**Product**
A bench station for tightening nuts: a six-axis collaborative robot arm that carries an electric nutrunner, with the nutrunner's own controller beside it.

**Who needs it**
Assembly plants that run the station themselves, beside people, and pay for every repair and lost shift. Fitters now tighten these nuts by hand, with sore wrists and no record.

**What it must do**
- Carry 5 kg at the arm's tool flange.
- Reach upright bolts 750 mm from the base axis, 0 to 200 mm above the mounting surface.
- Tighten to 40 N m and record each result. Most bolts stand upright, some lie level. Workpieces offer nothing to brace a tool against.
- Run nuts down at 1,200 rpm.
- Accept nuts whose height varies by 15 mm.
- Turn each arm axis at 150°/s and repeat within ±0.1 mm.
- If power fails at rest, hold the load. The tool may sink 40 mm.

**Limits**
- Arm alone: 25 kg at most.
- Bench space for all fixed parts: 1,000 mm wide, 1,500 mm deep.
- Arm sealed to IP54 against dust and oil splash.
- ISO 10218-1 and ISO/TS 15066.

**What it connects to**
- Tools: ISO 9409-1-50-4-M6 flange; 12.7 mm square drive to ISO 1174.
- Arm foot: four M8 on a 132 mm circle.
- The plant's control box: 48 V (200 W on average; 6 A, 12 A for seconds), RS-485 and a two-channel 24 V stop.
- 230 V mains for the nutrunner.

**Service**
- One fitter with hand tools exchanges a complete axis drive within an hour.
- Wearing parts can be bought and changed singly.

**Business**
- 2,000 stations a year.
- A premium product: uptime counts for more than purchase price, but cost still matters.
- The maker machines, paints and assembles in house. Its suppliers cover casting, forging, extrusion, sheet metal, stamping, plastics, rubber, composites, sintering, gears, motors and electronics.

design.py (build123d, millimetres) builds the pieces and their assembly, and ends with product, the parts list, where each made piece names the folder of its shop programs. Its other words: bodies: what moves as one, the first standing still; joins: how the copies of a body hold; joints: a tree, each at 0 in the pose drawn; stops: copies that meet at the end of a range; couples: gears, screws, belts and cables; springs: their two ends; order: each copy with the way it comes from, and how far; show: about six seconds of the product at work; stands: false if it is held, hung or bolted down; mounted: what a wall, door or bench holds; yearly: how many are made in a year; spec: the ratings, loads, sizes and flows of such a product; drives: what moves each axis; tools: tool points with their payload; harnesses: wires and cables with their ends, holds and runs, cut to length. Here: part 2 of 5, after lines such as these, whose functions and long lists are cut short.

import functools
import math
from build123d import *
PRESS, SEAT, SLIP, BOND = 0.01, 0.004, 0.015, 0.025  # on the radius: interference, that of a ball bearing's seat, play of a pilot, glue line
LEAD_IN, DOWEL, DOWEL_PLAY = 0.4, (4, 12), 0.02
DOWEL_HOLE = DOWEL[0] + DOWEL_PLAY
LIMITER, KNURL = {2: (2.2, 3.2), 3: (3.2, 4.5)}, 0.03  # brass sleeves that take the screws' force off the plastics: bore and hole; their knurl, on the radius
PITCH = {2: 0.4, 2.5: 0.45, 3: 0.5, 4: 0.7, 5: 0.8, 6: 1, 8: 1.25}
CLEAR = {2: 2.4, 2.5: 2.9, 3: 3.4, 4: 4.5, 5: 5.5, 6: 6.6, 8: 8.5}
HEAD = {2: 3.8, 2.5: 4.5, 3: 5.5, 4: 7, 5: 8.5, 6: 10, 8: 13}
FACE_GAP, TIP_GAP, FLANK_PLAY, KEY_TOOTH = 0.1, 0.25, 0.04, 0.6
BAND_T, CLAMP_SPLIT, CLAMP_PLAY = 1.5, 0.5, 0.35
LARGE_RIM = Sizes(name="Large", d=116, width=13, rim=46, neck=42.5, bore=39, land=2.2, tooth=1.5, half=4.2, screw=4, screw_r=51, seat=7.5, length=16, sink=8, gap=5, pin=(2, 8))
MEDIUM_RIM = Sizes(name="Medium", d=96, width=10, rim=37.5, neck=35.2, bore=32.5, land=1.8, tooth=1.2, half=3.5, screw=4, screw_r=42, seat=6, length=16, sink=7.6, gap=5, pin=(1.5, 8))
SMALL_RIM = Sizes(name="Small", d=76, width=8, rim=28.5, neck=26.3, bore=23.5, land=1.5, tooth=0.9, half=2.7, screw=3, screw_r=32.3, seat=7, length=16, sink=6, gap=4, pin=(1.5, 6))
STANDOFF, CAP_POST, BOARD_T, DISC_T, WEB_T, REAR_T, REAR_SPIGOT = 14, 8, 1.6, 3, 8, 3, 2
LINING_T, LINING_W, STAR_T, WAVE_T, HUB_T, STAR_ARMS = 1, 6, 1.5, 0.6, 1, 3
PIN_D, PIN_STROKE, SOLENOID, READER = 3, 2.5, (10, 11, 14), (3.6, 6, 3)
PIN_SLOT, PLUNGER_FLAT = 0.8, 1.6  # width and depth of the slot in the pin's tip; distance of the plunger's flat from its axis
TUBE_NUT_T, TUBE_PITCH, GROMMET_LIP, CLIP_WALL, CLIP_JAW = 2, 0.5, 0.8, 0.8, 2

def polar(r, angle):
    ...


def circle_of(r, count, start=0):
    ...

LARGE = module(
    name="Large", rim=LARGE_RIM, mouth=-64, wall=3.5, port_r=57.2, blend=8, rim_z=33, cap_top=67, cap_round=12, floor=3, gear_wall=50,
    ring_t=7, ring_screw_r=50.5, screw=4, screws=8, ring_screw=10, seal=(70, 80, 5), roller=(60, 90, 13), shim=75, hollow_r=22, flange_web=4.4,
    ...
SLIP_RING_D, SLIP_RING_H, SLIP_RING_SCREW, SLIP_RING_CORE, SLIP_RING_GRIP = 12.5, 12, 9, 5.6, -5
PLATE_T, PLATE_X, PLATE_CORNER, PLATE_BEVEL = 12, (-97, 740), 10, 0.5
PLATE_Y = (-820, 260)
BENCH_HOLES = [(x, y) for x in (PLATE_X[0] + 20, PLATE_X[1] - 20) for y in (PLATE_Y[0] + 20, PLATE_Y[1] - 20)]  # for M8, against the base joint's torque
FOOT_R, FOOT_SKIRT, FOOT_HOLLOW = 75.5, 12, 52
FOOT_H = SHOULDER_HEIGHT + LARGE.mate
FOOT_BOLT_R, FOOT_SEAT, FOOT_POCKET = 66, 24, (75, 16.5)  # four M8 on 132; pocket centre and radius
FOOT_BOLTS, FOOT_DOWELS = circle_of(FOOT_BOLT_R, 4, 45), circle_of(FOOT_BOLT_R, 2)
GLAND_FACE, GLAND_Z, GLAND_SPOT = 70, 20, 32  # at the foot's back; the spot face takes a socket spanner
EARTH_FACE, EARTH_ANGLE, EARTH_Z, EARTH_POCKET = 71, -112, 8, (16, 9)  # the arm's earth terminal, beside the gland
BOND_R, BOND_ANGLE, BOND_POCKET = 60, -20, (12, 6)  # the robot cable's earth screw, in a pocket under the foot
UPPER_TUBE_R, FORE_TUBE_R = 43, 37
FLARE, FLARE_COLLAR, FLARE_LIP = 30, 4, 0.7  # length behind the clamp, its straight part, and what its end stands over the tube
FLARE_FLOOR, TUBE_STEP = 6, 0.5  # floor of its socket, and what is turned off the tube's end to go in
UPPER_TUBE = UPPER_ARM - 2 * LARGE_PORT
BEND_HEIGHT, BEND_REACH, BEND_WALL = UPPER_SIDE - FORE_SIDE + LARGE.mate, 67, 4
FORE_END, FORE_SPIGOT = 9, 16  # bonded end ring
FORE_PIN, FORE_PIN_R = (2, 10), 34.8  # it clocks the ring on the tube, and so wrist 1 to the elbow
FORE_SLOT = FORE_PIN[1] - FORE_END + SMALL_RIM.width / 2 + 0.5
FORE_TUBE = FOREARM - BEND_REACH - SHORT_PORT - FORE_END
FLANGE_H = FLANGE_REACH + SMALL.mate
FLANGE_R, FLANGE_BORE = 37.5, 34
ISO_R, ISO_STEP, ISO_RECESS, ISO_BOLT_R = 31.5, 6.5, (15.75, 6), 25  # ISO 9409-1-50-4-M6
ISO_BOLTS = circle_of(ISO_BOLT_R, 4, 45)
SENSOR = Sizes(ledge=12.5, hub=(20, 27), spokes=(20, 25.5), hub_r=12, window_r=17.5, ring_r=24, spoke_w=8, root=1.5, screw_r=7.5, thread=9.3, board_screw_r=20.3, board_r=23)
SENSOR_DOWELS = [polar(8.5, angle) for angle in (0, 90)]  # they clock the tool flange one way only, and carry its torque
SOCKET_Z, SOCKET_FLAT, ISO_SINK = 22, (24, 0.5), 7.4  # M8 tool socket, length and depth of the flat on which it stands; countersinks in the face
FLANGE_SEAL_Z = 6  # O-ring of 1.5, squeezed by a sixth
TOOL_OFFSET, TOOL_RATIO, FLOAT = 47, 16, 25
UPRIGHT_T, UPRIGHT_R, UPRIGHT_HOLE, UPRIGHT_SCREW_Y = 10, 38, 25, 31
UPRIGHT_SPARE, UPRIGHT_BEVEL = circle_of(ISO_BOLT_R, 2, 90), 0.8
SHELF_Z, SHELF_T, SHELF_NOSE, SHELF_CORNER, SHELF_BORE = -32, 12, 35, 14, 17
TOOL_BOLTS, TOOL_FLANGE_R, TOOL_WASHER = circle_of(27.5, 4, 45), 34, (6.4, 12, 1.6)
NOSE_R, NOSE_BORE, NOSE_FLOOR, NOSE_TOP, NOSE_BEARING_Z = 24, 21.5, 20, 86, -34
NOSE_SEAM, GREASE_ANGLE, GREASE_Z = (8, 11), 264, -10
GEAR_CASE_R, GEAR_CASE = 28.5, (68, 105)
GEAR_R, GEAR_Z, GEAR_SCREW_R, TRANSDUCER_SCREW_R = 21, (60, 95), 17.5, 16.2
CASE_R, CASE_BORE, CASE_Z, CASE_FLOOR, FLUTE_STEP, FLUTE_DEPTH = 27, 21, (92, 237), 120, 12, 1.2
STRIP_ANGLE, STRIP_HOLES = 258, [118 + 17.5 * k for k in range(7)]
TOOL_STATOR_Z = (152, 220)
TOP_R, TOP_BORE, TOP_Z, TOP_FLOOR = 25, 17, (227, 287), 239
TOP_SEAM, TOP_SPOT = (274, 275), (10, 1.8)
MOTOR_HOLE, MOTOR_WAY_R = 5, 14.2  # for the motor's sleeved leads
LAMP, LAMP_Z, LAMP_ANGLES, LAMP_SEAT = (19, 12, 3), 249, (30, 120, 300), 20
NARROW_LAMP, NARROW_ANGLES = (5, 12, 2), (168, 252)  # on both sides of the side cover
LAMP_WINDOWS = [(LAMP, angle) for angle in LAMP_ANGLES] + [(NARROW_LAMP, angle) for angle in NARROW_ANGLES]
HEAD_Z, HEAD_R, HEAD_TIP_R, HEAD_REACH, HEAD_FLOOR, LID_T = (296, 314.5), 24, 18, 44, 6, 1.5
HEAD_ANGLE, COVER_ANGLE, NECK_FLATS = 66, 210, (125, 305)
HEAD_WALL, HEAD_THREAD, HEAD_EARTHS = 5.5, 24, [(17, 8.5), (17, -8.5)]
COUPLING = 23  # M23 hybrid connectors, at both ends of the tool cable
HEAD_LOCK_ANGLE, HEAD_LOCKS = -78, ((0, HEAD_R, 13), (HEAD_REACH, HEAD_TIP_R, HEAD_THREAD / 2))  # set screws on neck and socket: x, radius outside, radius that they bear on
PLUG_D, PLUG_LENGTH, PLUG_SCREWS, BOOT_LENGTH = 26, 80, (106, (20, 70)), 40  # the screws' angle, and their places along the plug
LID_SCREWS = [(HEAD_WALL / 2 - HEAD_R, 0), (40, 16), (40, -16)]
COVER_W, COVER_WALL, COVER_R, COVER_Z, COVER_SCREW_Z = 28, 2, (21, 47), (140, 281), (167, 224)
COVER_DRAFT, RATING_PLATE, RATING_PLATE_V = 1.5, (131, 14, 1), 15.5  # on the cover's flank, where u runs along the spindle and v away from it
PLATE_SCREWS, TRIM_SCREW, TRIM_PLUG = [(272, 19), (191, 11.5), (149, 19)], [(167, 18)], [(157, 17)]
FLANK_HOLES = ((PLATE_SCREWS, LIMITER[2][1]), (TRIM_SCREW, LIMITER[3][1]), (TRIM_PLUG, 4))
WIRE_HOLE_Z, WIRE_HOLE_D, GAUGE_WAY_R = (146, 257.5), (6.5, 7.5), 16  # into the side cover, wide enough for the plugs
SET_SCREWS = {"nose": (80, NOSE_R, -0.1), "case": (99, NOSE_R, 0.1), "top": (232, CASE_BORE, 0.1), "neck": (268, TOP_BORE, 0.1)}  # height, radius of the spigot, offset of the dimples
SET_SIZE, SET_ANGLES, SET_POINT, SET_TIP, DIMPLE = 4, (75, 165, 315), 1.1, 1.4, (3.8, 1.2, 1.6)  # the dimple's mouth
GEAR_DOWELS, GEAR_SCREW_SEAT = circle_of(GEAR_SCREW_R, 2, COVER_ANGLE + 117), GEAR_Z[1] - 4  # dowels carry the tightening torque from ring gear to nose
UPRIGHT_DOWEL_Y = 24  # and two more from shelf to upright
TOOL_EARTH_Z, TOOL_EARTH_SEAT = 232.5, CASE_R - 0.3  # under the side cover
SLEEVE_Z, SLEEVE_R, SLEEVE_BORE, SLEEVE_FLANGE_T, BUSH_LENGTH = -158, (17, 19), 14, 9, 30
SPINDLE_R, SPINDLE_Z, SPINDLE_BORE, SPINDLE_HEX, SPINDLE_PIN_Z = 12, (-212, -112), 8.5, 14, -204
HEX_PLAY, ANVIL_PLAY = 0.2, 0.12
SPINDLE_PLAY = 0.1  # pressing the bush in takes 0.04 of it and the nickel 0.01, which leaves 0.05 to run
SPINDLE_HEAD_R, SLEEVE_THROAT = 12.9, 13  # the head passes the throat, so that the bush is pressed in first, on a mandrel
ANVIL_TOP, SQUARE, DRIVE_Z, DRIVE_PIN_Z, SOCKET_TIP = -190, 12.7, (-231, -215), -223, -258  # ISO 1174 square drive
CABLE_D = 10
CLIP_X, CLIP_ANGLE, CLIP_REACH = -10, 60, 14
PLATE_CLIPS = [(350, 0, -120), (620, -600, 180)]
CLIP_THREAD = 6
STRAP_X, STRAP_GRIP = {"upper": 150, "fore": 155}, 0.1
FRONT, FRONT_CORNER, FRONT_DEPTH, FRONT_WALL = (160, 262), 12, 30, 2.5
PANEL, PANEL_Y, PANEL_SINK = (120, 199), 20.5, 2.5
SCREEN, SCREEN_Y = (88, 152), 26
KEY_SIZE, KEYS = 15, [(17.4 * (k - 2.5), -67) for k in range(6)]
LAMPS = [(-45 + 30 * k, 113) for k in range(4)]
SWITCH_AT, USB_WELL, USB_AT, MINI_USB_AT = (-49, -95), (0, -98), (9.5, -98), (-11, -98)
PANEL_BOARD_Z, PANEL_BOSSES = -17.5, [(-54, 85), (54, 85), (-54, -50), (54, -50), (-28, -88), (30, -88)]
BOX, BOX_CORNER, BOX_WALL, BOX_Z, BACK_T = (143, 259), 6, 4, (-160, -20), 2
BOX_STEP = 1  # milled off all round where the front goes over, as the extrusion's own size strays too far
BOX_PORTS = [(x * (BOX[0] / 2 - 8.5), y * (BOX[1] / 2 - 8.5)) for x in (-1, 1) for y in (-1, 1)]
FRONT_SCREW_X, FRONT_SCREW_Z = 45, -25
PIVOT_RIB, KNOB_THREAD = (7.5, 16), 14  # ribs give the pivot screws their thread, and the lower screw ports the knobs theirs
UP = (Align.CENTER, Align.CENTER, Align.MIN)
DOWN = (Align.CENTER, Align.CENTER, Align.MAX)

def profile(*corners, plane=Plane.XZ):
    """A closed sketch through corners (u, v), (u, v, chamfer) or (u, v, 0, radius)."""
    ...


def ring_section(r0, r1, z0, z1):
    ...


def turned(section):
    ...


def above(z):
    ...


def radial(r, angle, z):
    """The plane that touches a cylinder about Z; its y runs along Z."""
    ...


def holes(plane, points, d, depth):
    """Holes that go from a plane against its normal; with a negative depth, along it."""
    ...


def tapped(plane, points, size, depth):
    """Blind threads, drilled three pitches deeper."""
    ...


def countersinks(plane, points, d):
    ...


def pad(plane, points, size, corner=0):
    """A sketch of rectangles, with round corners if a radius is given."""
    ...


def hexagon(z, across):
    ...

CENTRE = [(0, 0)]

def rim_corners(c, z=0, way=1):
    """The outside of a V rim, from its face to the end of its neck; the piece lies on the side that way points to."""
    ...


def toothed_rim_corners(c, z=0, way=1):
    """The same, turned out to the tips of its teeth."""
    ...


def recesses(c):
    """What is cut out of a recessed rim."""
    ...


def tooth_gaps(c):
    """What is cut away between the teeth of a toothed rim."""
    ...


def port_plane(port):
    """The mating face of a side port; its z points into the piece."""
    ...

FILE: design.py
def edge_bush(j):
    """Lines the wire tube's lower mouth."""
    seat, low, high = j.tube[0] / 2 - j.tube[1] + 0.1, j.tube_z - 1.2, j.tube_z + 4
    return turned(profile((seat - 0.8, low, 0, 1), (j.tube_r, low), (j.tube_r, j.tube_z), (seat, j.tube_z), (seat, high, 0.3), (seat - 0.8, high)))


def edge_clip(j):
    """Pushed onto the rear plate's flat; the bus snaps into it on its way to the side port."""
    jaws = [(j.flat - CLIP_JAW, j.clip_y + 1.5)]
    with BuildPart() as clip:
        with BuildSketch(above(j.plate_z - CLIP_WALL)):
            with Locations(*jaws):
                Rectangle(CLIP_JAW + CLIP_WALL, 4, align=(Align.MIN, Align.CENTER))
            with Locations(j.clip_at):
                Circle(j.clip_d / 2 + CLIP_WALL)
                Circle(j.clip_d / 2, mode=Mode.SUBTRACT)
                Rectangle(j.clip_d, j.clip_d / 2, align=(Align.MIN, Align.CENTER), mode=Mode.SUBTRACT)
        extrude(amount=REAR_T + 2 * CLIP_WALL)
        extrude(pad(above(j.plate_z), jaws, (2 * CLIP_JAW, 6)), REAR_T, mode=Mode.SUBTRACT)
    return clip.part


def disc_spring(j):
    """As fitted, on the flat part of its curve, where the force hardly changes with the stack's tolerance."""
    bore, edge, s = j.shaft_r + 0.05, j.shaft_r + LINING_W, j.disc_spring
    return turned(profile((bore, s.fitted - s.t), (edge - 0.5, 0), (edge, 0), (edge, s.t), (bore + 0.5, s.fitted), (bore, s.fitted)))


def circlip(c):
    """Sprung into its groove; it thins toward the lugs."""
    inner, across = c.groove / 2, (c.gap + c.lug) / 2
    down = math.sqrt((inner + c.lug - c.hole) ** 2 - across ** 2)
    with BuildPart() as ring:
        with BuildSketch():
            with Locations((0, 0.2 * c.width)):
                Circle(inner + 0.8 * c.width)
            Rectangle(c.gap + 2 * c.lug, c.d, align=(Align.CENTER, Align.MAX))
            Circle(inner + c.lug, mode=Mode.INTERSECT)
            Circle(inner, mode=Mode.SUBTRACT)
            Rectangle(c.gap, c.d, align=(Align.CENTER, Align.MAX), mode=Mode.SUBTRACT)
        extrude(amount=c.t)
        holes(Plane.XY, [(-across, -down), (across, -down)], c.hole, -c.t)
    return ring.part


def washer(bore, outside, thickness):
    return turned(ring_section(bore / 2, outside / 2, 0, thickness))


def bushing(bore, outside, length):
    return turned(profile(*[(d / 2, z, LEAD_IN) for d, z in ((bore, 0), (outside, 0), (outside, length), (bore, length))]))


def block(size):
    with BuildPart() as body:
        Box(*size, align=UP)
    return body.part


def make_solenoid():
    with BuildPart() as frame:
        Box(*SOLENOID, align=UP)
        with Locations(*[(x, 0, 1) for x in (-SOLENOID[0] / 2, SOLENOID[0] / 2)]):
            Box(1.5, SOLENOID[1] - 2, SOLENOID[2] - 2, align=UP, mode=Mode.SUBTRACT)
        holes(Plane.XY, CENTRE, PIN_D + 0.2, -1)
        with BuildSketch(above(0.4)):
            Circle(2.05)
            with Locations((PLUNGER_FLAT + 1.05, 0)):
                Rectangle(2, 4.1, mode=Mode.SUBTRACT)
        extrude(amount=PIN_STROKE + 7, mode=Mode.SUBTRACT)
    return frame.part


def make_plunger():
    """Tapped for the brake pin; its flat keeps it from turning as the pin is screwed in or out."""
    with BuildPart() as plunger:
        revolve(profile((1, 0, 0.3), (2, 0), (2, 7), (0, 7), (0, 4.5), (1, 4.5)), Axis.Z)
        extrude(pad(Plane.XY, [(PLUNGER_FLAT + 1, 0)], (2, 4)), 7, mode=Mode.SUBTRACT)
    return plunger.part


def make_slip_ring():
    with BuildPart() as capsule:
        Cylinder(SLIP_RING_D / 2, SLIP_RING_H, align=UP)
        with BuildSketch():
            SlotCenterToCenter(2 * SLIP_RING_SCREW, 5, rotation=90)
        extrude(amount=3.5)
        holes(Plane.XY, CENTRE, SLIP_RING_CORE + 0.15, -(SLIP_RING_H - 2))
        holes(Plane.XY, circle_of(SLIP_RING_SCREW, 2, 90), 2, -3.5)
    return capsule.part


def make_slip_ring_rotor():
    """The wire tube turns it through an O-ring, which takes up misalignment and lets it pull out with the board."""
    r, floor, low, high = SLIP_RING_CORE / 2, 2.2, SLIP_RING_GRIP - 0.7, SLIP_RING_GRIP + 0.7
    return turned(profile((0, -7), (r, -7, LEAD_IN), (r, low), (floor, low), (floor, high), (r, high), (r, SLIP_RING_H - 2.1), (0, SLIP_RING_H - 2.1)))


# ================================================================ foot, tubes, elbow and tool flange
def make_plate():
    with BuildPart() as plate:
        extrude(pad(Plane.XY, [(sum(PLATE_X) / 2, sum(PLATE_Y) / 2)], (PLATE_X[1] - PLATE_X[0], PLATE_Y[1] - PLATE_Y[0]), PLATE_CORNER), PLATE_T)
        chamfer(plate.faces().sort_by(Axis.Z)[-1].edges(), PLATE_BEVEL)
        holes(above(PLATE_T), FOOT_BOLTS, 8, PLATE_T)
        holes(above(PLATE_T), FOOT_DOWELS, 8.02, 8)
        holes(above(PLATE_T), BENCH_HOLES, 9, PLATE_T)
        countersinks(above(PLATE_T), BENCH_HOLES, 9 + 2 * PLATE_BEVEL)
        tapped(above(PLATE_T), [p[:2] for p in PLATE_CLIPS], 4, CLIP_THREAD)
    return plate.part


def foot_section():
    c = LARGE_RIM
    shoulder = FOOT_H - c.width / 2
    return profile((FOOT_HOLLOW, 0, 1), (FOOT_R, 0, 0.5), (FOOT_R, FOOT_SKIRT, 0, 30), (LARGE.port_r, shoulder, 0.5), *rim_corners(c, FOOT_H, -1)[::-1],
                   (c.bore, FOOT_H - FACE_GAP), (c.bore, shoulder - 10, 1), (FOOT_HOLLOW, shoulder - 22, 0, 6))


def foot_slot():
    """The second dowel stands in a slot, so that the distance between the two needs no close tolerance."""
    with BuildSketch() as slot, Locations(FOOT_DOWELS[1]):
        SlotOverall(10, 8.02)
    return slot.sketch


def bond_pocket():
    """Open to the foot's hollow, for the earth wire's lug."""
    with BuildSketch() as pocket, Locations(polar(BOND_R - 5, BOND_ANGLE)):
        SlotCenterToCenter(10, BOND_POCKET[0], rotation=BOND_ANGLE)
    return pocket.sketch


EARTH_SEAT = radial(EARTH_FACE, EARTH_ANGLE, EARTH_Z)
BOND_SEAT = Plane((*polar(BOND_R, BOND_ANGLE), BOND_POCKET[1]), (*polar(-1, BOND_ANGLE), 0), (0, 0, -1))


def make_foot():
    with BuildPart() as foot:
        revolve(foot_section(), Axis.Z)
        add(Pos(0, 0, FOOT_H) * Rot(180, 0, 0) * recesses(LARGE_RIM), mode=Mode.SUBTRACT)
        holes(above(FOOT_SEAT), circle_of(FOOT_POCKET[0], 4, 45), 2 * FOOT_POCKET[1], -FOOT_H)
        holes(above(FOOT_SEAT), FOOT_BOLTS, CLEAR[8], FOOT_SEAT)
        holes(Plane.XY, FOOT_DOWELS[:1], 8.02, -10)
        holes(Plane.XY, FOOT_DOWELS[:1], 7.8, -11)
        extrude(foot_slot(), 10, mode=Mode.SUBTRACT)
        extrude(pad(EARTH_SEAT, CENTRE, EARTH_POCKET, 2.5), 10, mode=Mode.SUBTRACT)
        extrude(bond_pocket(), BOND_POCKET[1], mode=Mode.SUBTRACT)
        for seat in (EARTH_SEAT, BOND_SEAT):
            tapped(seat, CENTRE, 4, 7.5)
        holes(radial(GLAND_FACE, -90, GLAND_Z), CENTRE, GLAND_SPOT, -10)
        holes(radial(GLAND_FACE, -90, GLAND_Z), CENTRE, 16, 11)
        holes(radial(GLAND_FACE, -90, GLAND_Z), CENTRE, 14.5, 20)
    return foot.part


def flare_section(c, tube_r):
    """Toothed rim, collar and cone, with a socket for an arm tube."""
    collar, face, socket = c.d / 2 - BAND_T, c.width / 2, tube_r - TUBE_STEP + BOND
    return profile(*toothed_rim_corners(c), (collar, face, 0.3), (collar, face + FLARE_COLLAR, 0, 5), (tube_r + FLARE_LIP, face + FLARE), (socket, face + FLARE, 0.3),
                   (socket, face + FLARE_FLOOR), (c.bore, face + FLARE_FLOOR))


def flare(c, tube_r):
    """Bonded on with epoxy, in a jig whose two recessed rims clock both ends of the tube. At the joints' peak torque the bond bears less than 2 MPa."""
    with BuildPart() as ring:
        revolve(flare_section(c, tube_r), Axis.Z)
        add(tooth_gaps(c), mode=Mode.SUBTRACT)
    return ring.part


def make_upper_flare():
    return flare(LARGE_RIM, UPPER_TUBE_R)


def make_forearm_flare():
    return flare(MEDIUM_RIM, FORE_TUBE_R)


def tube_end(c, tube_r, z=0, way=1):
    """The end of a tube that stands on the floor of a flare, whose mating face is at z."""
    seat, floor, shoulder = tube_r - TUBE_STEP, z + way * (c.width / 2 + FLARE_FLOOR), z + way * (c.width / 2 + FLARE + 0.3)
    return [(c.bore, floor), (seat, floor, LEAD_IN), (seat, shoulder), (tube_r, shoulder)]


def upper_tube_section():
    return profile(*tube_end(LARGE_RIM, UPPER_TUBE_R), *tube_end(LARGE_RIM, UPPER_TUBE_R, UPPER_TUBE, -1)[::-1])


def make_upper_tube():
    return turned(upper_tube_section())


def forearm_tube_section():
    return profile(*tube_end(MEDIUM_RIM, FORE_TUBE_R), (FORE_TUBE_R, FORE_TUBE), (MEDIUM_RIM.bore + 0.5, FORE_TUBE, LEAD_IN),
                   (MEDIUM_RIM.bore + 0.5, FORE_TUBE - FORE_SPIGOT - 1), (MEDIUM_RIM.bore, FORE_TUBE - FORE_SPIGOT - 2))


def forearm_slot():
    """For the end ring's pin, opposite the wide tooth. It is open to the bore, so that the spigot alone centres the ring."""
    with BuildSketch(above(FORE_TUBE)) as slot, Locations((1.3 - FORE_PIN_R, 0)):
        SlotCenterToCenter(3, FORE_PIN[0] + 2 * DOWEL_PLAY)
    return slot.sketch


def make_forearm_tube():
    with BuildPart() as tube:
        revolve(forearm_tube_section(), Axis.Z)
        extrude(forearm_slot(), -FORE_SLOT, mode=Mode.SUBTRACT)
    return tube.part


def forearm_end_section():
    c, spigot, end = SMALL_RIM, MEDIUM_RIM.bore + 0.5 - BOND, FORE_END + FORE_SPIGOT
    return profile(*toothed_rim_corners(c), (FORE_TUBE_R, c.width / 2, 0.3), (FORE_TUBE_R, FORE_END), (spigot, FORE_END), (spigot, end, 0.6), (spigot - 3, end, 0.5),
                   (spigot - 3, FORE_END + 4), (c.bore, FORE_END - 2))


def make_forearm_end():
    with BuildPart() as ring:
        revolve(forearm_end_section(), Axis.Z)
        add(tooth_gaps(SMALL_RIM), mode=Mode.SUBTRACT)
        holes(above(FORE_END), [(FORE_PIN_R, 0)], FORE_PIN[0] + DOWEL_PLAY, FORE_END)
    return ring.part


@functools.cache
def bend_body(wall=0):
    """A quarter bend that narrows from the elbow joint to the forearm: circles between an inner and an outer ellipse."""
    top, end = BEND_HEIGHT - LARGE_RIM.width / 2, BEND_REACH - MEDIUM_RIM.width / 2
    wide, narrow = LARGE.port_r - wall, MEDIUM_RIM.d / 2 - 0.5 - wall
    sections = []
    for angle in range(0, 91, 15):
        along, down = polar(1, angle)
        inner = Vector(end - (end - wide) * along, 0, top - (top - narrow) * down)
        outer = Vector(end - (end + wide) * along, 0, top - (top + narrow) * down)
        with BuildSketch(Plane((inner + outer) / 2, inner - outer, (inner - outer).cross(Vector(0, 1, 0)))) as section:
            Circle((inner - outer).length / 2)
        sections.append(section.sketch)
    with BuildPart() as body:
        loft(sections)
    return body.part


BEND_FACES = ((LARGE_RIM, Plane((0, 0, BEND_HEIGHT), (1, 0, 0), (0, 0, -1))), (MEDIUM_RIM, port_plane(BEND_REACH)))


def bend_room(stock=0):
    with BuildPart() as room:
        add(bend_body(BEND_WALL))
        for c, face in BEND_FACES:
            split(bisect_by=face.offset(c.width / 2 + 5), keep=Keep.TOP)
        for c, face in BEND_FACES:
            with Locations(face.offset(-5)):
                Cylinder(c.bore - stock, c.width / 2 + 10.5, align=UP)
    return room.part


def make_elbow_bend():
    with BuildPart() as bend:
        add(bend_body())
        for c, face in BEND_FACES:
            add(face * turned(profile((0, FACE_GAP), *rim_corners(c)[:-1], (c.neck, c.width / 2 + 1), (0, c.width / 2 + 1))))
        add(bend_room(), mode=Mode.SUBTRACT)
        for c, face in BEND_FACES:
            add(face * recesses(c), mode=Mode.SUBTRACT)
    return bend.part


def sensor_body_section():
    c, s, collar, floor = SMALL_RIM, SENSOR, FLANGE_BORE - 0.4, FLANGE_BORE - 1.25
    groove = [(collar, FLANGE_SEAL_Z - 1), (floor, FLANGE_SEAL_Z - 1), (floor, FLANGE_SEAL_Z + 1), (collar, FLANGE_SEAL_Z + 1)]
    return profile((c.bore, FACE_GAP), *rim_corners(c), (collar, c.width / 2), *groove, (collar, 8, LEAD_IN), (c.bore + 4, 8), (c.bore + 4, s.spokes[0] - 2), (s.ring_r, s.spokes[0] - 2),
                   (s.ring_r, s.spokes[1], 0.5), (s.hub_r - SLIP, s.spokes[1], 0, s.root), (s.hub_r - SLIP, s.hub[1] + 1, 0.3), (0, s.hub[1] + 1), (0, s.hub[0]), (s.window_r, s.hub[0]), (s.window_r, s.ledge), (c.bore, s.ledge))


def sensor_windows():
    s = SENSOR
    with BuildSketch(above(s.hub[0])) as windows:
        Circle(s.window_r - 0.5)
        Circle(s.hub_r + 0.5, mode=Mode.SUBTRACT)
        for angle in (45, 135):
            Rectangle(2 * s.ring_r, s.spoke_w, rotation=angle, mode=Mode.SUBTRACT)
        fillet([v for v in windows.vertices() if abs(v.Y) > 0.01], 1.7)
    return windows.sketch


def make_sensor_body():
    """Force and torque sensor: the tool flange hangs on a hub between four gauged spokes, which run into it with a radius. Its four screws get 6 N m."""
    s = SENSOR
    with BuildPart() as body:
        revolve(sensor_body_section(), Axis.Z)
        add(recesses(SMALL_RIM), mode=Mode.SUBTRACT)
        extrude(sensor_windows(), s.spokes[1] + s.root - s.hub[0], dir=(0, 0, 1), mode=Mode.SUBTRACT)
        holes(above(s.hub[0]), circle_of(s.screw_r, 4, 45), CLEAR[5], -12)
        holes(above(s.hub[0]), SENSOR_DOWELS, DOWEL[0] - 2 * PRESS, -12)
        tapped(above(s.ledge), circle_of(s.board_screw_r, 4, 45), 2, -5.5)
        holes(radial(s.ring_r, 0, SOCKET_Z), CENTRE, 3.5, s.ring_r - s.window_r + 1.5)
    return body.part


def tool_flange_section():
    mouth, floor, step = SMALL_RIM.width / 2 + 0.2, SENSOR.hub[1] - 0.5, FLANGE_H - ISO_STEP
    return profile((FLANGE_BORE, mouth, LEAD_IN), (FLANGE_R, mouth, 0.3), (FLANGE_R, step, 1.5), (ISO_R, step), (ISO_R, FLANGE_H, 0.6), (ISO_RECESS[0], FLANGE_H, 0.5), (ISO_RECESS[0], FLANGE_H - ISO_RECESS[1]),
                   (0, FLANGE_H - ISO_RECESS[1]), (0, floor + 1.5), (SENSOR.hub_r, floor + 1.5), (SENSOR.hub_r, floor, 0.3), (FLANGE_BORE, floor, 0, 0.4))


def make_tool_flange():
    with BuildPart() as flange:
        revolve(tool_flange_section(), Axis.Z)
        tapped(above(FLANGE_H), ISO_BOLTS, 6, 10.5)
        holes(above(FLANGE_H), [(ISO_BOLT_R, 0)], 6, 7)
        holes(above(FLANGE_H), [(ISO_BOLT_R, 0)], 5.8, 8)
        tapped(above(SENSOR.hub[1] + 1), circle_of(SENSOR.screw_r, 4, 45), 5, -SENSOR.thread)
        holes(above(SENSOR.hub[1] + 1), SENSOR_DOWELS, DOWEL_HOLE, -7)
        countersinks(above(FLANGE_H), [*ISO_BOLTS, (ISO_BOLT_R, 0)], ISO_SINK)
        extrude(pad(radial(FLANGE_R, 0, SOCKET_Z), CENTRE, (FLANGE_R, SOCKET_FLAT[0])), -SOCKET_FLAT[1], mode=Mode.SUBTRACT)
        holes(radial(FLANGE_R, 0, SOCKET_Z), CENTRE, 8, 5)
    return flange.part


def make_tool_board():
    with BuildPart() as board:
        Cylinder(SENSOR.board_r, BOARD_T, align=UP)
        holes(Plane.XY, circle_of(SENSOR.board_screw_r, 4, 45), 2.2, -BOARD_T)
        holes(Plane.XY, circle_of(SENSOR.hub_r + 2.5, 2), 6, -BOARD_T)
    return board.part


def make_gauge_foil():
    """One foil carries the gauges of all four spokes."""
    with BuildPart() as foil:
        with BuildSketch():
            Circle(SENSOR.window_r + 3)
            Circle(SENSOR.window_r, mode=Mode.SUBTRACT)
            with PolarLocations(SENSOR.window_r - 1.5, 4, 45):
                Rectangle(5, SENSOR.spoke_w - 1)
            with Locations((1.5 - SENSOR.window_r, 0)):
                Rectangle(5.5, 6)
        extrude(amount=0.4)
    return foil.part


def make_tool_socket():
    """M8 socket with eight pins, under its screw cap."""
    return turned(profile((0, -4), (4, -4), (4, 0), (5.2, 0), (5.2, 2), (4.2, 2), (4.2, 3), (5, 3), (5, 9, 1), (0, 9)))


# ================================================================ nutrunner and bracket
def upright_outline():
    with BuildSketch() as sketch:
        Circle(UPRIGHT_R)
        split(bisect_by=Plane.YZ)
        Rectangle(-SHELF_Z, 2 * UPRIGHT_R, align=(Align.MAX, Align.CENTER))
    return sketch.sketch


UPRIGHT_BASE = Plane((SHELF_Z, 0, UPRIGHT_T / 2), (0, 1, 0), (-1, 0, 0))
CLIP_SEATS = [Plane((*point, UPRIGHT_T / 2), (0, 0, -1), (*polar(1, angle), 0)) for point, angle in (((CLIP_X, UPRIGHT_R), 90), (polar(UPRIGHT_R, CLIP_ANGLE), CLIP_ANGLE))]


def make_bracket_upright():
    """Its back lies on the tool flange at z = 0, with a pilot in the flange's recess; x is up."""
    with BuildPart() as plate:
        extrude(upright_outline(), UPRIGHT_T)
        chamfer(plate.faces().sort_by(Axis.Z)[-1].edges(), UPRIGHT_BEVEL)
        revolve(profile((0, 0), (0, -3), (ISO_RECESS[0] - SLIP, -3, LEAD_IN), (ISO_RECESS[0] - SLIP, 0)), Axis.Z)
        holes(above(UPRIGHT_T), CENTRE, UPRIGHT_HOLE, UPRIGHT_T + 3)
        holes(above(UPRIGHT_T), ISO_BOLTS, CLEAR[6], UPRIGHT_T)
        holes(above(UPRIGHT_T), ISO_BOLTS, 11, 6)
        for d, depth in ((6.02, 6), (5.8, UPRIGHT_T)):  # for the flange's dowel
            holes(Plane.XY, [(ISO_BOLT_R, 0)], d, -depth)
        holes(UPRIGHT_BASE, circle_of(UPRIGHT_DOWEL_Y, 2), DOWEL_HOLE, 7)
        tapped(UPRIGHT_BASE, circle_of(UPRIGHT_SCREW_Y, 2) + CENTRE, 5, 14.5)
        holes(above(UPRIGHT_T), UPRIGHT_SPARE, 5, UPRIGHT_T)
        for seat in CLIP_SEATS:
            tapped(seat, CENTRE, 4, 6.1)
    return plate.part


SHELF_SCREWS = [(UPRIGHT_T / 2 - TOOL_OFFSET, y) for y in (-UPRIGHT_SCREW_Y, 0, UPRIGHT_SCREW_Y)]
SHELF_DOWELS = [(UPRIGHT_T / 2 - TOOL_OFFSET, y) for y in (-UPRIGHT_DOWEL_Y, UPRIGHT_DOWEL_Y)]


def shelf_outline():
    return profile((-TOOL_OFFSET - 2, -UPRIGHT_R, 1), (SHELF_NOSE, -UPRIGHT_R, SHELF_CORNER), (SHELF_NOSE, UPRIGHT_R, SHELF_CORNER), (-TOOL_OFFSET - 2, UPRIGHT_R, 1), plane=above(SHELF_Z - SHELF_T))


def make_bracket_shelf():
    with BuildPart() as plate:
        extrude(shelf_outline(), SHELF_T)
        revolve(profile((0, SHELF_Z), (SHELF_BORE + 0.5, SHELF_Z), (SHELF_BORE, SHELF_Z - 0.5), (SHELF_BORE, SHELF_Z - SHELF_T + 0.5), (SHELF_BORE + 0.5, SHELF_Z - SHELF_T), (0, SHELF_Z - SHELF_T)),
                Axis.Z, mode=Mode.SUBTRACT)
        holes(above(SHELF_Z), TOOL_BOLTS, CLEAR[6], SHELF_T)
        holes(above(SHELF_Z), SHELF_SCREWS, CLEAR[5], SHELF_T)
        holes(above(SHELF_Z), SHELF_DOWELS, DOWEL_HOLE, SHELF_T)
    return plate.part


def dimple_seats(which):
    z, r, offset = SET_SCREWS[which]
    return [radial(r, angle, z + offset) for angle in SET_ANGLES]


def dimples(which):
    mouth, pilot, depth = DIMPLE
    for seat in dimple_seats(which):
        with Locations(seat):
            Cone(pilot / 2, mouth / 2, (mouth - pilot) / 2, align=DOWN, mode=Mode.SUBTRACT)
        holes(seat, CENTRE, pilot, depth)


def set_screw_holes(which, r):
    z, spigot, _ = SET_SCREWS[which]
    for angle in SET_ANGLES:
        holes(radial(r, angle, z), CENTRE, SET_SIZE, r - spigot + 0.5)


def seam(span, r, depth):
    """Corners of a groove, from below upward."""
    return [(r, span[0]), (r - depth, span[0]), (r - depth, span[1]), (r, span[1])]


def tool_nose_section():
    pilot, flange = SHELF_BORE - SLIP, SHELF_Z + 8
    return profile((14, SHELF_Z - 3, LEAD_IN), (pilot, SHELF_Z - 3, LEAD_IN), (pilot, SHELF_Z), (TOOL_FLANGE_R, SHELF_Z, 0.5), (TOOL_FLANGE_R, flange, 0.5), (19, flange), (19, flange + 5), (NOSE_R - 1, flange + 9, 0, 5),
                   *seam(NOSE_SEAM, NOSE_R - 1, 1.5)[:-1], (NOSE_R, NOSE_SEAM[1]), (NOSE_R, NOSE_TOP, 0.5), (NOSE_BORE, NOSE_TOP, LEAD_IN), (NOSE_BORE, NOSE_FLOOR), (12.5, NOSE_FLOOR, 0.5),
                   (12.5, NOSE_BEARING_Z + 16), (14, NOSE_BEARING_Z + 16))


GREASE_SEAT = radial(NOSE_R - 1, GREASE_ANGLE, GREASE_Z)


def make_tool_nose():
    with BuildPart() as nose:
        revolve(tool_nose_section(), Axis.Z)
        holes(above(SHELF_Z), TOOL_BOLTS, 6, -8)
        tapped(above(NOSE_FLOOR), circle_of(TRANSDUCER_SCREW_R, 4, COVER_ANGLE), 4, 7.5)
        holes(above(NOSE_FLOOR), GEAR_DOWELS, DOWEL_HOLE, 7)
        dimples("nose")
        holes(GREASE_SEAT, CENTRE, 3, 7)  # a screw shuts the grease hole
        holes(GREASE_SEAT, CENTRE, 3 - PITCH[3], 12)
    return nose.part


def transducer_section():
    low, high, tube = NOSE_FLOOR, GEAR_Z[0], 9
    return profile((7.5, low - 2), (12.5 - SLIP, low - 2, LEAD_IN), (12.5 - SLIP, low), (GEAR_R, low, 0.5), (GEAR_R, low + 6), (tube, low + 6, 1), (tube, high - 6, 1), (GEAR_R, high - 6), (GEAR_R, high, 0.3), (7.5, high))


def make_transducer():
    """A gauged torsion tube that takes the ring gear's reaction."""
    with BuildPart() as tube:
        revolve(transducer_section(), Axis.Z)
        holes(above(NOSE_FLOOR), circle_of(TRANSDUCER_SCREW_R, 4, COVER_ANGLE), CLEAR[4], -6)
        holes(above(GEAR_Z[0]), circle_of(TRANSDUCER_SCREW_R, 4, COVER_ANGLE), HEAD[4] + 0.5, 6)
        holes(above(GEAR_Z[0]), circle_of(GEAR_SCREW_R, 4, COVER_ANGLE + 45), 3, 6)
        holes(above(GEAR_Z[0]), GEAR_DOWELS, DOWEL_HOLE, GEAR_Z[0] - NOSE_FLOOR)
    return tube.part


def gear_case_section():
    (low, high), bore = GEAR_CASE, NOSE_R + SLIP
    return profile((bore, low, LEAD_IN), (NOSE_R + 1.5, low), (GEAR_CASE_R, low + 6, 0, 6), (GEAR_CASE_R, high, 0.8), (bore, high, 0.5), (bore, CASE_Z[0] - 0.5), (NOSE_BORE + 0.5, CASE_Z[0] - 0.5),
                   (NOSE_BORE + 0.5, NOSE_TOP), (bore, NOSE_TOP))


def make_gear_case():
    with BuildPart() as case:
        revolve(gear_case_section(), Axis.Z)
        set_screw_holes("nose", GEAR_CASE_R)
        set_screw_holes("case", GEAR_CASE_R)
    return case.part


def ribbed_outline():
    """The extruded section: flutes all round, but for the side cover's seat and the strip beside it."""
    points = []
    for angle in range(3, 363, FLUTE_STEP):
        deep = 0 if COVER_ANGLE - 30 < angle + FLUTE_STEP / 2 < STRIP_ANGLE + 10 else FLUTE_DEPTH
        points += [polar(CASE_R - d, angle + a) for a, d in ((0, 0), (3.5, 0), (5, deep), (7, deep), (8.5, 0))]
    return points

def motor_case_section():
    (low, high), stock = CASE_Z, CASE_R + 1
    return profile((CASE_BORE + 0.5, low), (NOSE_R, low, 0.5), (NOSE_R, GEAR_CASE[1]), (stock, GEAR_CASE[1]), (stock, high), (CASE_BORE + BOND, high, 0.5),
                   (CASE_BORE + BOND, TOOL_STATOR_Z[0]), (CASE_BORE - 1, TOOL_STATOR_Z[0]), (CASE_BORE - 1, CASE_FLOOR), (11, CASE_FLOOR, LEAD_IN), (11, CASE_FLOOR - 7), (9.5, CASE_FLOOR - 7),
                   (9.5, CASE_FLOOR - 10), (CASE_BORE - 1.5, CASE_FLOOR - 10), (CASE_BORE - 1.5, GEAR_Z[1] + 0.5), (CASE_BORE + 0.5, GEAR_Z[1] + 0.5))


def make_motor_case():
    with BuildPart() as case:
        extrude(profile(*ribbed_outline(), plane=above(CASE_Z[0])), CASE_Z[1] - CASE_Z[0])
        revolve(motor_case_section(), Axis.Z, mode=Mode.INTERSECT)
        set_screw_holes("top", CASE_R)
        dimples("case")
        holes(above(CASE_FLOOR), [polar(GAUGE_WAY_R, COVER_ANGLE)], WIRE_HOLE_D[0], 10)
        holes(radial(CASE_R, COVER_ANGLE, 0), [(0, z) for z in (*COVER_SCREW_Z, TOOL_EARTH_Z)], 3, 7)
        holes(radial(TOOL_EARTH_SEAT, COVER_ANGLE, TOOL_EARTH_Z), CENTRE, 7, -1)
        holes(radial(CASE_R, COVER_ANGLE, WIRE_HOLE_Z[0]), CENTRE, WIRE_HOLE_D[0], 8)
        holes(radial(CASE_R, STRIP_ANGLE + 3, 0), [(0, z) for z in STRIP_HOLES], 3, 1.5)
    return case.part


def tool_top_section():
    low, high = TOP_Z
    return profile((11, low, LEAD_IN), (CASE_BORE, low, 0.5), (CASE_BORE, CASE_Z[1]), (TOP_R, CASE_Z[1]), *seam(TOP_SEAM, TOP_R, 0.4), (TOP_R, high, 1), (TOP_BORE + SLIP, high, 0.5),
                   (TOP_BORE + SLIP, TOP_FLOOR + 2), (10.2 + BOND, TOP_FLOOR + 2, 0.3), (10.2 + BOND, TOP_FLOOR), (9.5, TOP_FLOOR), (9.5, low + 7 + WAVE_T), (11, low + 7 + WAVE_T))


def make_tool_top():
    """Holds the upper motor bearing, the resolver and the lamps."""
    with BuildPart() as top:
        revolve(tool_top_section(), Axis.Z)
        set_screw_holes("neck", TOP_R)
        dimples("top")
        for angle in SET_ANGLES:
            holes(radial(TOP_R, angle, SET_SCREWS["neck"][0]), CENTRE, *TOP_SPOT)
        holes(above(TOP_Z[0]), [polar(MOTOR_WAY_R, HEAD_ANGLE - 60)], MOTOR_HOLE, TOP_Z[0] - TOP_FLOOR - 2)
        holes(radial(TOP_R, COVER_ANGLE, WIRE_HOLE_Z[1]), CENTRE, WIRE_HOLE_D[1], 9)
        for size, angle in LAMP_WINDOWS:
            extrude(pad(radial(LAMP_SEAT, angle, LAMP_Z), CENTRE, size[:2], size[2]), TOP_R, mode=Mode.SUBTRACT)
            holes(radial(LAMP_SEAT, angle, LAMP_Z), CENTRE, 2 * size[2], 4)
    return top.part


def lens(size):
    """Its back lies on z = 0, and its face follows the tool's round."""
    with BuildPart() as window:
        extrude(pad(Plane.XY, CENTRE, (size[0] - 0.2, size[1] - 0.2), size[2]), TOP_R - LAMP_SEAT, taper=1)
        with Locations((0, 0, -LAMP_SEAT - 0.8)):
            Cylinder(TOP_R, 2 * size[1], rotation=(90, 0, 0), mode=Mode.INTERSECT)
    return window.part


def make_lens():
    return lens(LAMP)


def make_narrow_lens():
    return lens(NARROW_LAMP)


def head_neck_section():
    low, top = SET_SCREWS["neck"][0] - 6, HEAD_Z[0] + HEAD_FLOOR
    return profile((10, low, 3), (TOP_BORE, low, 0.5), (TOP_BORE, TOP_Z[1]), (HEAD_R, TOP_Z[1], 0.5), (HEAD_R, HEAD_Z[0], 1.5), (13 + 4 * PRESS, HEAD_Z[0]),
                   (13 + 4 * PRESS, top, LEAD_IN), (10, top, 1))


NECK_FACES = [radial(HEAD_R - 2, angle, (TOP_Z[1] + HEAD_Z[0]) / 2) for angle in NECK_FLATS]


def make_head_neck():
    with BuildPart() as neck:
        revolve(head_neck_section(), Axis.Z)
        dimples("neck")
        for flat in NECK_FACES:
            extrude(pad(flat, CENTRE, (2 * HEAD_R, HEAD_Z[0] - TOP_Z[1] + 2)), 5, mode=Mode.SUBTRACT)
            holes(flat, CENTRE, 5, 4)  # for a pin spanner
    return neck.part


def head_outline(z, inset=0):
    """Two rounds and the straights that touch both."""
    big, small = HEAD_R - inset, HEAD_TIP_R - inset
    along, across = polar(1, math.degrees(math.acos((big - small) / HEAD_REACH)))
    a, b = (big * along, big * across), (HEAD_REACH + small * along, small * across)
    with BuildSketch(above(z)) as sketch:
        with BuildLine():
            ThreePointArc(a, (-big, 0), (a[0], -a[1]))
            Line((a[0], -a[1]), (b[0], -b[1]))
            ThreePointArc((b[0], -b[1]), (HEAD_REACH + small, 0), b)
            Line(b, a)
        make_face()
    return sketch.sketch


def head_lock(x, r):
    return Plane(Pos(x, 0, 0) * Location(radial(r, HEAD_LOCK_ANGLE, HEAD_Z[0] + HEAD_FLOOR / 2)))


def make_cable_head():
    low, high = HEAD_Z
    with BuildPart() as head:
        extrude(head_outline(low), high - low)
        extrude(head_outline(low + HEAD_FLOOR, HEAD_WALL), high - low, mode=Mode.SUBTRACT)
        holes(above(low), CENTRE, 26, -HEAD_FLOOR)
        revolve(profile((0, low), (13.5, low), (13, low + 0.5), (0, low + 0.5)), Axis.Z, mode=Mode.SUBTRACT)
        holes(above(low), [(HEAD_REACH, 0)], HEAD_THREAD, -HEAD_FLOOR)
        holes(above(low), HEAD_EARTHS, 3, -HEAD_FLOOR)
        for x, outside, inside in HEAD_LOCKS:
            holes(head_lock(x, outside + 0.1), CENTRE, 3, outside - inside + 0.5)
        tapped(above(high), LID_SCREWS, 2.5, 6)
    return head.part


def make_head_lid():
    with BuildPart() as lid:
        extrude(head_outline(0), LID_T)
        holes(Plane.XY, LID_SCREWS, CLEAR[2.5], -LID_T)
    return lid.part


def cover_body(wall=0):
    """The side cover's outer body, or the room in it; z points away from the spindle, and y runs along it."""
    with BuildPart() as body:
        size = (COVER_W - 2 * wall, COVER_Z[1] - COVER_Z[0] - 2 * wall)
        extrude(pad(above(COVER_R[0]), [(0, sum(COVER_Z) / 2)], size, 5 - wall), COVER_R[1] - COVER_R[0] - wall, taper=COVER_DRAFT)
        fillet(body.faces().sort_by(Axis.Z)[-1].edges(), 3 - wall)
    return body.part


def cover_moulding():
    screws, seat = [(0, z) for z in COVER_SCREW_Z], LIMITER[3][1] / 2
    with BuildPart() as cover:
        add(cover_body())
        add(cover_body(COVER_WALL), mode=Mode.SUBTRACT)
        with Locations(above(CASE_R)), Locations(*screws):
            Cone(seat + 1.7, seat + 2, COVER_R[1] - CASE_R - 1, align=UP)
            Cone(seat + 0.35, seat + 0.05, COVER_R[1] - CASE_R - COVER_WALL, align=UP, mode=Mode.SUBTRACT)
        holes(above(COVER_R[1]), screws, 2 * seat, COVER_WALL)
        holes(Plane.XZ, CENTRE, 2 * CASE_R + 0.2, CASE_Z[1] + 0.2)
        holes(Plane.XZ, CENTRE, 2 * TOP_R + 0.2, TOP_Z[1])
    return cover.part


COVER_FLANK = Plane((COVER_W / 2, 0, COVER_R[0]), (0, 1, 0), Vector(1, 0, 0).rotate(Axis.Y, -COVER_DRAFT))


def make_side_cover():
    with BuildPart() as cover:
        add(cover_moulding())
        for points, d in FLANK_HOLES:
            holes(COVER_FLANK.offset(0.5), points, d, 3)
    return cover.part


def make_rating_plate():
    with BuildPart() as plate:
        extrude(pad(Plane.XY, [(sum(COVER_Z) / 2, RATING_PLATE_V)], RATING_PLATE[:2], 1), RATING_PLATE[2])
        for points, d in ((PLATE_SCREWS, CLEAR[2]), (TRIM_SCREW, CLEAR[3]), (TRIM_PLUG, CLEAR[4])):
            holes(Plane.XY, points, d, -RATING_PLATE[2])
    return plate.part


def tool_shaft_section():
    low, high = GEAR_Z[1] - 9, TOP_FLOOR + 11.5
    return profile((0, low), (3.5, low, LEAD_IN), (3.5, CASE_FLOOR - 9), (4 + SEAT, CASE_FLOOR - 8), (4 + SEAT, CASE_FLOOR), (6, CASE_FLOOR), (6, CASE_FLOOR + 1), (9, CASE_FLOOR + 4), (9, TOOL_STATOR_Z[0] + 6),
                   (8 - BOND, TOOL_STATOR_Z[0] + 6), (8 - BOND, TOP_Z[0] - 3), (6, TOP_Z[0] - 1), (6, TOP_Z[0]), (4 + SEAT, TOP_Z[0]), (4 + SEAT, TOP_FLOOR + 1, 0.15), (3 - SLIP, TOP_FLOOR + 1),
                   (3 - SLIP, high, 0.3), (0, high))


def make_tool_shaft():
    """A flat drives the sun gear. A screw in the upper end holds the resolver's rotor, so that the bearing behind it can be changed."""
    with BuildPart() as shaft:
        revolve(tool_shaft_section(), Axis.Z)
        extrude(pad(above(GEAR_Z[1] - 9), [(4.8, 0)], (4, 8)), 14, mode=Mode.SUBTRACT)
        tapped(above(TOP_FLOOR + 11.5), CENTRE, 3, 8)
    return shaft.part


def drive_shaft_section():
    low, step, high = ANVIL_TOP + FLOAT, NOSE_BEARING_Z - 2, GEAR_Z[0] + 12
    return profile((0, low), (6, low), (9, low + 3), (9, step), (6 + SEAT, step), (6 + SEAT, NOSE_BEARING_Z + 17), (5.9, NOSE_BEARING_Z + 18), (5.9, high, 0.5), (0, high))


def make_drive_shaft():
    """Hexagon bar, on which the spindle slides; two flats take the torque from the planet carrier."""
    with BuildPart() as shaft:
        revolve(drive_shaft_section(), Axis.Z)
        extrude(hexagon(ANVIL_TOP, SPINDLE_HEX), GEAR_Z[1] - ANVIL_TOP, mode=Mode.INTERSECT)
        extrude(pad(above(GEAR_Z[0]), circle_of(6.5, 2), (4, 12)), 12, mode=Mode.SUBTRACT)
    return shaft.part


def sleeve_section():
    top, pilot = SHELF_Z - SHELF_T, SHELF_BORE - SLIP
    return profile((SLEEVE_BORE, SLEEVE_Z, 0.5), (SLEEVE_R[1], SLEEVE_Z, 0.8), (SLEEVE_R[1], SLEEVE_Z + 31), (SLEEVE_R[0], SLEEVE_Z + 37), (SLEEVE_R[0], top - SLEEVE_FLANGE_T), (TOOL_FLANGE_R, top - SLEEVE_FLANGE_T, 0.5),
                   (TOOL_FLANGE_R, top, 0.5), (pilot, top), (pilot, SHELF_Z - 4, LEAD_IN), (13.9, SHELF_Z - 4), (13.9, NOSE_BEARING_Z - 0.2), (SLEEVE_THROAT, NOSE_BEARING_Z - 0.2),
                   (SLEEVE_THROAT, SPINDLE_Z[1] + FLOAT + 4), (SLEEVE_BORE, SPINDLE_Z[1] + FLOAT + 2))


def make_sleeve():
    with BuildPart() as sleeve:
        revolve(sleeve_section(), Axis.Z)
        holes(above(SHELF_Z - SHELF_T), TOOL_BOLTS, CLEAR[6], SLEEVE_FLANGE_T)
    return sleeve.part


def spindle_section(stock=0):
    """The journal is ground, up to a relief under the head."""
    (low, high), r, head = SPINDLE_Z, SPINDLE_R - SPINDLE_PLAY / 2 + stock, SLEEVE_Z + BUSH_LENGTH
    return profile((SPINDLE_BORE, low, 0.5), (r, low, 0.8 + stock), *seam((SPINDLE_PIN_Z - 1.3, SPINDLE_PIN_Z + 1.3), r, 0.8 + stock), *seam((head - 2, head), r, 0.2 + stock)[:-1],
                   (SPINDLE_HEAD_R, head), (SPINDLE_HEAD_R, high, 0.5), (SPINDLE_HEX / 2, high), (SPINDLE_HEX / 2, high - 22), (SPINDLE_BORE, high - 22))


def make_spindle():
    with BuildPart() as spindle:
        revolve(spindle_section(), Axis.Z)
        extrude(hexagon(SPINDLE_Z[1], SPINDLE_HEX + HEX_PLAY), -23, mode=Mode.SUBTRACT)
        holes(radial(SPINDLE_R, 0, SPINDLE_PIN_Z), CENTRE, 5, 2 * SPINDLE_R)
    return spindle.part


def anvil_section():
    return profile((0, DRIVE_Z[0]), (8.3, DRIVE_Z[0], 1.5), (8.3, DRIVE_Z[1]), (9.5, DRIVE_Z[1]), (9.5, SPINDLE_Z[0]), (SPINDLE_BORE - ANVIL_PLAY / 2, SPINDLE_Z[0]), (SPINDLE_BORE - ANVIL_PLAY / 2, ANVIL_TOP, 0.6), (0, ANVIL_TOP))


def make_anvil():
    with BuildPart() as anvil:
        revolve(anvil_section(), Axis.Z)
        with Locations(above(DRIVE_Z[0])), PolarLocations(SQUARE / 2 + 2 - 0.03, 4):
            Box(4, 20, DRIVE_Z[1] - DRIVE_Z[0], align=UP, mode=Mode.SUBTRACT)
        holes(radial(SPINDLE_R, 0, SPINDLE_PIN_Z), CENTRE, 5.1, 2 * SPINDLE_R)
        holes(radial(SPINDLE_R, 0, DRIVE_PIN_Z), CENTRE, 3.1, 2 * SPINDLE_R)
    return anvil.part


def make_impact_socket():
    step = DRIVE_Z[0] - 4
    with BuildPart() as socket:
        revolve(profile((0, SOCKET_TIP), (18, SOCKET_TIP, 1), (18, step - 2), (13.5, step + 1), (13.5, DRIVE_PIN_Z - 1.6), (12, DRIVE_PIN_Z - 1.6), (12, DRIVE_PIN_Z + 1.6), (13.5, DRIVE_PIN_Z + 1.6),
                        (13.5, DRIVE_Z[1], 1), (0, DRIVE_Z[1])), Axis.Z)
        extrude(hexagon(SOCKET_TIP, 24.2), 18, mode=Mode.SUBTRACT)
        extrude(pad(above(DRIVE_Z[1]), CENTRE, (SQUARE + 0.05, SQUARE + 0.05)), -30, mode=Mode.SUBTRACT)
        holes(radial(14, 0, DRIVE_PIN_Z), CENTRE, 3.1, 28)
    return socket.part


def make_ring_gear():
    with BuildPart() as ring:
        revolve(profile((14.1, GEAR_Z[0]), (GEAR_R, GEAR_Z[0]), (GEAR_R, GEAR_Z[1]), (7.1, GEAR_Z[1]), (7.1, GEAR_Z[1] - 4), (14.1, GEAR_Z[1] - 4)), Axis.Z)
        holes(above(GEAR_Z[1]), circle_of(GEAR_SCREW_R, 4, COVER_ANGLE + 45), CLEAR[3], GEAR_Z[1] - GEAR_Z[0])
        holes(above(GEAR_SCREW_SEAT), circle_of(GEAR_SCREW_R, 4, COVER_ANGLE + 45), HEAD[3] + 0.5, -4)
        holes(above(GEAR_Z[0]), GEAR_DOWELS, DOWEL_HOLE, -7)
        holes(above(GEAR_Z[1]), [polar(GEAR_R - 2, COVER_ANGLE)], 7, GEAR_Z[1] - GEAR_Z[0])  # way for the gauge's lead
    return ring.part


def make_planet_carrier():
    """The output carrier with both rows of planets."""
    with BuildPart() as carrier:
        revolve(ring_section(0, 14, GEAR_Z[0] + 0.5, GEAR_Z[0] + 13), Axis.Z)
        with Locations(above(GEAR_Z[0] + 13)), PolarLocations(8.8, 3):
            Cylinder(5.1, 11, align=UP)
        revolve(ring_section(4, 13, GEAR_Z[0] + 18, GEAR_Z[0] + 20), Axis.Z)
        with BuildSketch(above(GEAR_Z[0])):
            Circle(5.95)
            Rectangle(9.06, 12, mode=Mode.INTERSECT)
        extrude(amount=12, mode=Mode.SUBTRACT)
    return carrier.part


def make_sun_gear():
    with BuildPart() as sun:
        revolve(profile((0, GEAR_Z[0] + 14), (3.6, GEAR_Z[0] + 14), (3.6, GEAR_Z[1] - 10.5), (7, GEAR_Z[1] - 10.5), (7, GEAR_Z[1] + 4), (0, GEAR_Z[1] + 4)), Axis.Z)
        with BuildSketch(above(GEAR_Z[1] - 9)):
            Circle(3.52)
            with Locations((4.83, 0)):
                Rectangle(4, 8, mode=Mode.SUBTRACT)
        extrude(amount=13, mode=Mode.SUBTRACT)
    return sun.part


def make_tool_stator():
    low, high = TOOL_STATOR_Z
    return turned(profile((12.4, low), (CASE_BORE, low, 0.5), (CASE_BORE, high - 6), (CASE_BORE - 2, high - 6), (CASE_BORE - 2, high, 1), (12.4, high)))


def round_socket(thread, d, length, coupling):
    """A panel socket: thread below z = 0, then the body, then the coupling thread."""
    return turned(profile((0, -5), (thread / 2, -5), (thread / 2, 0), (d / 2, 0), (d / 2, length - 2, 0.5), (coupling / 2, length - 2), (coupling / 2, length + 8), (0, length + 8)))


def round_plug(d, length, coupling):
    """A metal plug with its coupling ring; it goes over its socket from z = 0."""
    r, bore = d / 2, coupling / 2
    return turned(profile((bore, 0), (r, 0, 0.5), (r, 0.3 * length), (r - 0.8, 0.32 * length), (r - 0.8, 0.58 * length), (r, 0.6 * length), (r, 0.8 * length), (r - 1.2, 0.82 * length), (r - 1.2, length, 1),
                          (0, length), (0, 10), (bore, 10)))


def make_head_plug():
    """Two sunk screws hold its shell and its cable clamp."""
    angle, places = PLUG_SCREWS
    with BuildPart() as plug:
        add(round_plug(PLUG_D, PLUG_LENGTH, COUPLING))
        for z, sink in zip(places, (0.8, 2)):
            seat = radial(PLUG_D / 2, angle, z)
            holes(seat, CENTRE, 3.5, sink)
            extrude(seat * hexagon(-sink, 1.5), -1, mode=Mode.SUBTRACT)
    return plug.part


def make_plug_boot():
    """Keeps the cable from kinking behind the plug."""
    return turned(profile((CABLE_D / 2, 0), (PLUG_D / 2 - 1.5, 0), (CABLE_D / 2 + 2, BOOT_LENGTH, 1), (CABLE_D / 2, BOOT_LENGTH)))


def make_cable_clip():
    """The screw's hole is at the origin, and the cable runs along Y."""
    loop = CABLE_D / 2 + 1.5
    with BuildPart() as clip:
        with BuildSketch(Plane.XZ):
            with Locations((CLIP_REACH, loop)):
                Circle(loop)
            with Locations((-5, 0)):
                Rectangle(CLIP_REACH + 5, 3, align=Align.MIN)
            with Locations((CLIP_REACH, loop)):
                Circle(CABLE_D / 2, mode=Mode.SUBTRACT)
        extrude(amount=5, both=True)
        holes(Plane.XY, CENTRE, CLEAR[4], -3)
    return clip.part


def strap_eye(r):
    return r + 2 + CABLE_D / 2


def strap(r):
    """A band round an arm tube, with an eye for the tool's cable."""
    with BuildPart() as band:
        with BuildSketch():
            Circle(r + 1.5)
            with Locations((strap_eye(r), 0)):
                Circle(CABLE_D / 2 + 1.5)
                Circle(CABLE_D / 2, mode=Mode.SUBTRACT)
            with PolarLocations(r + 3.5, 1, -35):
                Rectangle(6, 8)
            Circle(r - STRAP_GRIP, mode=Mode.SUBTRACT)
        extrude(amount=3.8, both=True)
    return band.part


# ================================================================ tightening controller
WELLS = (((0, PANEL_Y), PANEL), (SWITCH_AT, (27, 23)), (USB_WELL, (43, 18)))
FRONT_WINDOWS = (([(0, SCREEN_Y)], SCREEN, 1), (KEYS, (KEY_SIZE + 0.4, KEY_SIZE + 0.4), 2), ([SWITCH_AT], (19.2, 13), 0.3), ([USB_AT], (14.8, 7.4), 0.8), ([MINI_USB_AT], (8.4, 4.6), 0.8))


def box_side(y, offset=0):
    """The case's top (y = 1) or underside (y = -1); the plane's x is the case's."""
    return Plane((0, y * (BOX[1] / 2 + offset), 0), (1, 0, 0), (0, y, 0))


def front_body(wall=0):
    """The front's outer body, or the room in it."""
    with BuildPart() as body:
        extrude(pad(above(-FRONT_DEPTH), CENTRE, (FRONT[0] + 1 - 2 * wall, FRONT[1] + 1 - 2 * wall), FRONT_CORNER - wall), FRONT_DEPTH - wall, taper=1)
        fillet(body.faces().sort_by(Axis.Z)[-1].edges(), 4 - wall)
        for at, size in WELLS:
            extrude(pad(above(-PANEL_SINK - wall), [at], (size[0] + 2 * wall, size[1] + 2 * wall), 3 + wall), PANEL_SINK + 1, taper=-5, mode=Mode.SUBTRACT)
    return body.part


def front_ribs():
    """The front is wider than the case: two inner walls close it against the case's sides."""
    inner, tip, draft = BOX[0] / 2 - BOX_STEP + 0.5, 1.5, (FRONT_DEPTH - 1) * math.tan(math.radians(0.5))
    left, right, root = inner - draft, inner + tip + draft, 1
    with BuildPart() as ribs:
        extrude(profile((inner, -FRONT_DEPTH), (inner + tip, -FRONT_DEPTH), (right, -FRONT_WALL, 0, root), (right + 1.5, -FRONT_WALL), (right + 1.5, -1),
                        (left - 1.5, -1), (left - 1.5, -FRONT_WALL), (left, -FRONT_WALL, 0, root)), FRONT[1] / 2, both=True)
        mirror(about=Plane.YZ)
        add(front_body(FRONT_WALL / 2), mode=Mode.INTERSECT)
    return ribs.part


def front_moulding():
    with BuildPart() as front:
        add(front_body())
        add(front_body(FRONT_WALL), mode=Mode.SUBTRACT)
        add(front_ribs())
        with Locations(above(PANEL_BOARD_Z)), Locations(*PANEL_BOSSES):
            Cone(2.9, 3.2, -PANEL_BOARD_Z - FRONT_WALL, align=UP)
            Cone(1.2, 1.1, 10, align=UP, mode=Mode.SUBTRACT)
        for points, size, corner in FRONT_WINDOWS:
            extrude(pad(Plane.XY, points, size, corner), -PANEL_SINK - FRONT_WALL, mode=Mode.SUBTRACT)
        holes(Plane.XY, LAMPS, 5.3, PANEL_SINK + FRONT_WALL)
    return front.part


def make_controller_front():
    with BuildPart() as front:
        add(front_moulding())
        for y in (-1, 1):
            screws = [(x, -y * FRONT_SCREW_Z) for x in (-FRONT_SCREW_X, FRONT_SCREW_X)]
            holes(box_side(y, -BOX_STEP), screws, CLEAR[3], -5)
            holes(box_side(y, FRONT_WALL - BOX_STEP), screws, 6.5, -5)
    return front.part


def make_keypad():
    """The mat lies below z = 0, behind the panel; a nub under each key reaches its switch, and legs stand on the board."""
    with BuildPart() as keypad:
        extrude(pad(Plane.XY, [(0, KEYS[0][1])], (116, 19), 2), -1)
        extrude(pad(Plane.XY, KEYS, (KEY_SIZE, KEY_SIZE), 2), FRONT_WALL + 1, taper=2)
        with Locations(above(-1)), Locations(*KEYS):
            Cylinder(2.5, 1.7, align=DOWN)
        with Locations((0, KEYS[0][1], -1)), GridLocations(110, 12, 2, 2):
            Cone(1.8, 2.3, -PANEL_BOARD_Z - PANEL_SINK - FRONT_WALL - 0.8, align=DOWN)
    return keypad.part


def make_panel_board():
    with BuildPart() as board:
        extrude(profile((-33, -110, 0, 2), (59, -110, 0, 2), (59, 119, 0, 2), (-59, 119, 0, 2), (-59, -80, 0, 2), (-33, -80, 0, 2), plane=Plane.XY), BOARD_T)
        holes(Plane.XY, PANEL_BOSSES, 3.2, -BOARD_T)
    return board.part


def case_section():
    with BuildSketch(above(BOX_Z[0])) as section:
        RectangleRounded(*BOX, BOX_CORNER)
        RectangleRounded(BOX[0] - 2 * BOX_WALL, BOX[1] - 2 * BOX_WALL, BOX_CORNER - BOX_WALL, mode=Mode.SUBTRACT)
        with Locations(*BOX_PORTS):
            Circle(5.5)
        with GridLocations(BOX[0] - 12, BOX[1] - 12, 2, 2):
            Rectangle(5, 5)
        with Locations(*[(side * (BOX[0] - PIVOT_RIB[0]) / 2, round(CASE_PIVOT[0])) for side in (-1, 1)]):
            Rectangle(*PIVOT_RIB)
    return section.sketch


def case_spigot():
    return pad(above(-FRONT_DEPTH), CENTRE, (BOX[0] - 2 * BOX_STEP, BOX[1] - 2 * BOX_STEP), BOX_CORNER - BOX_STEP)
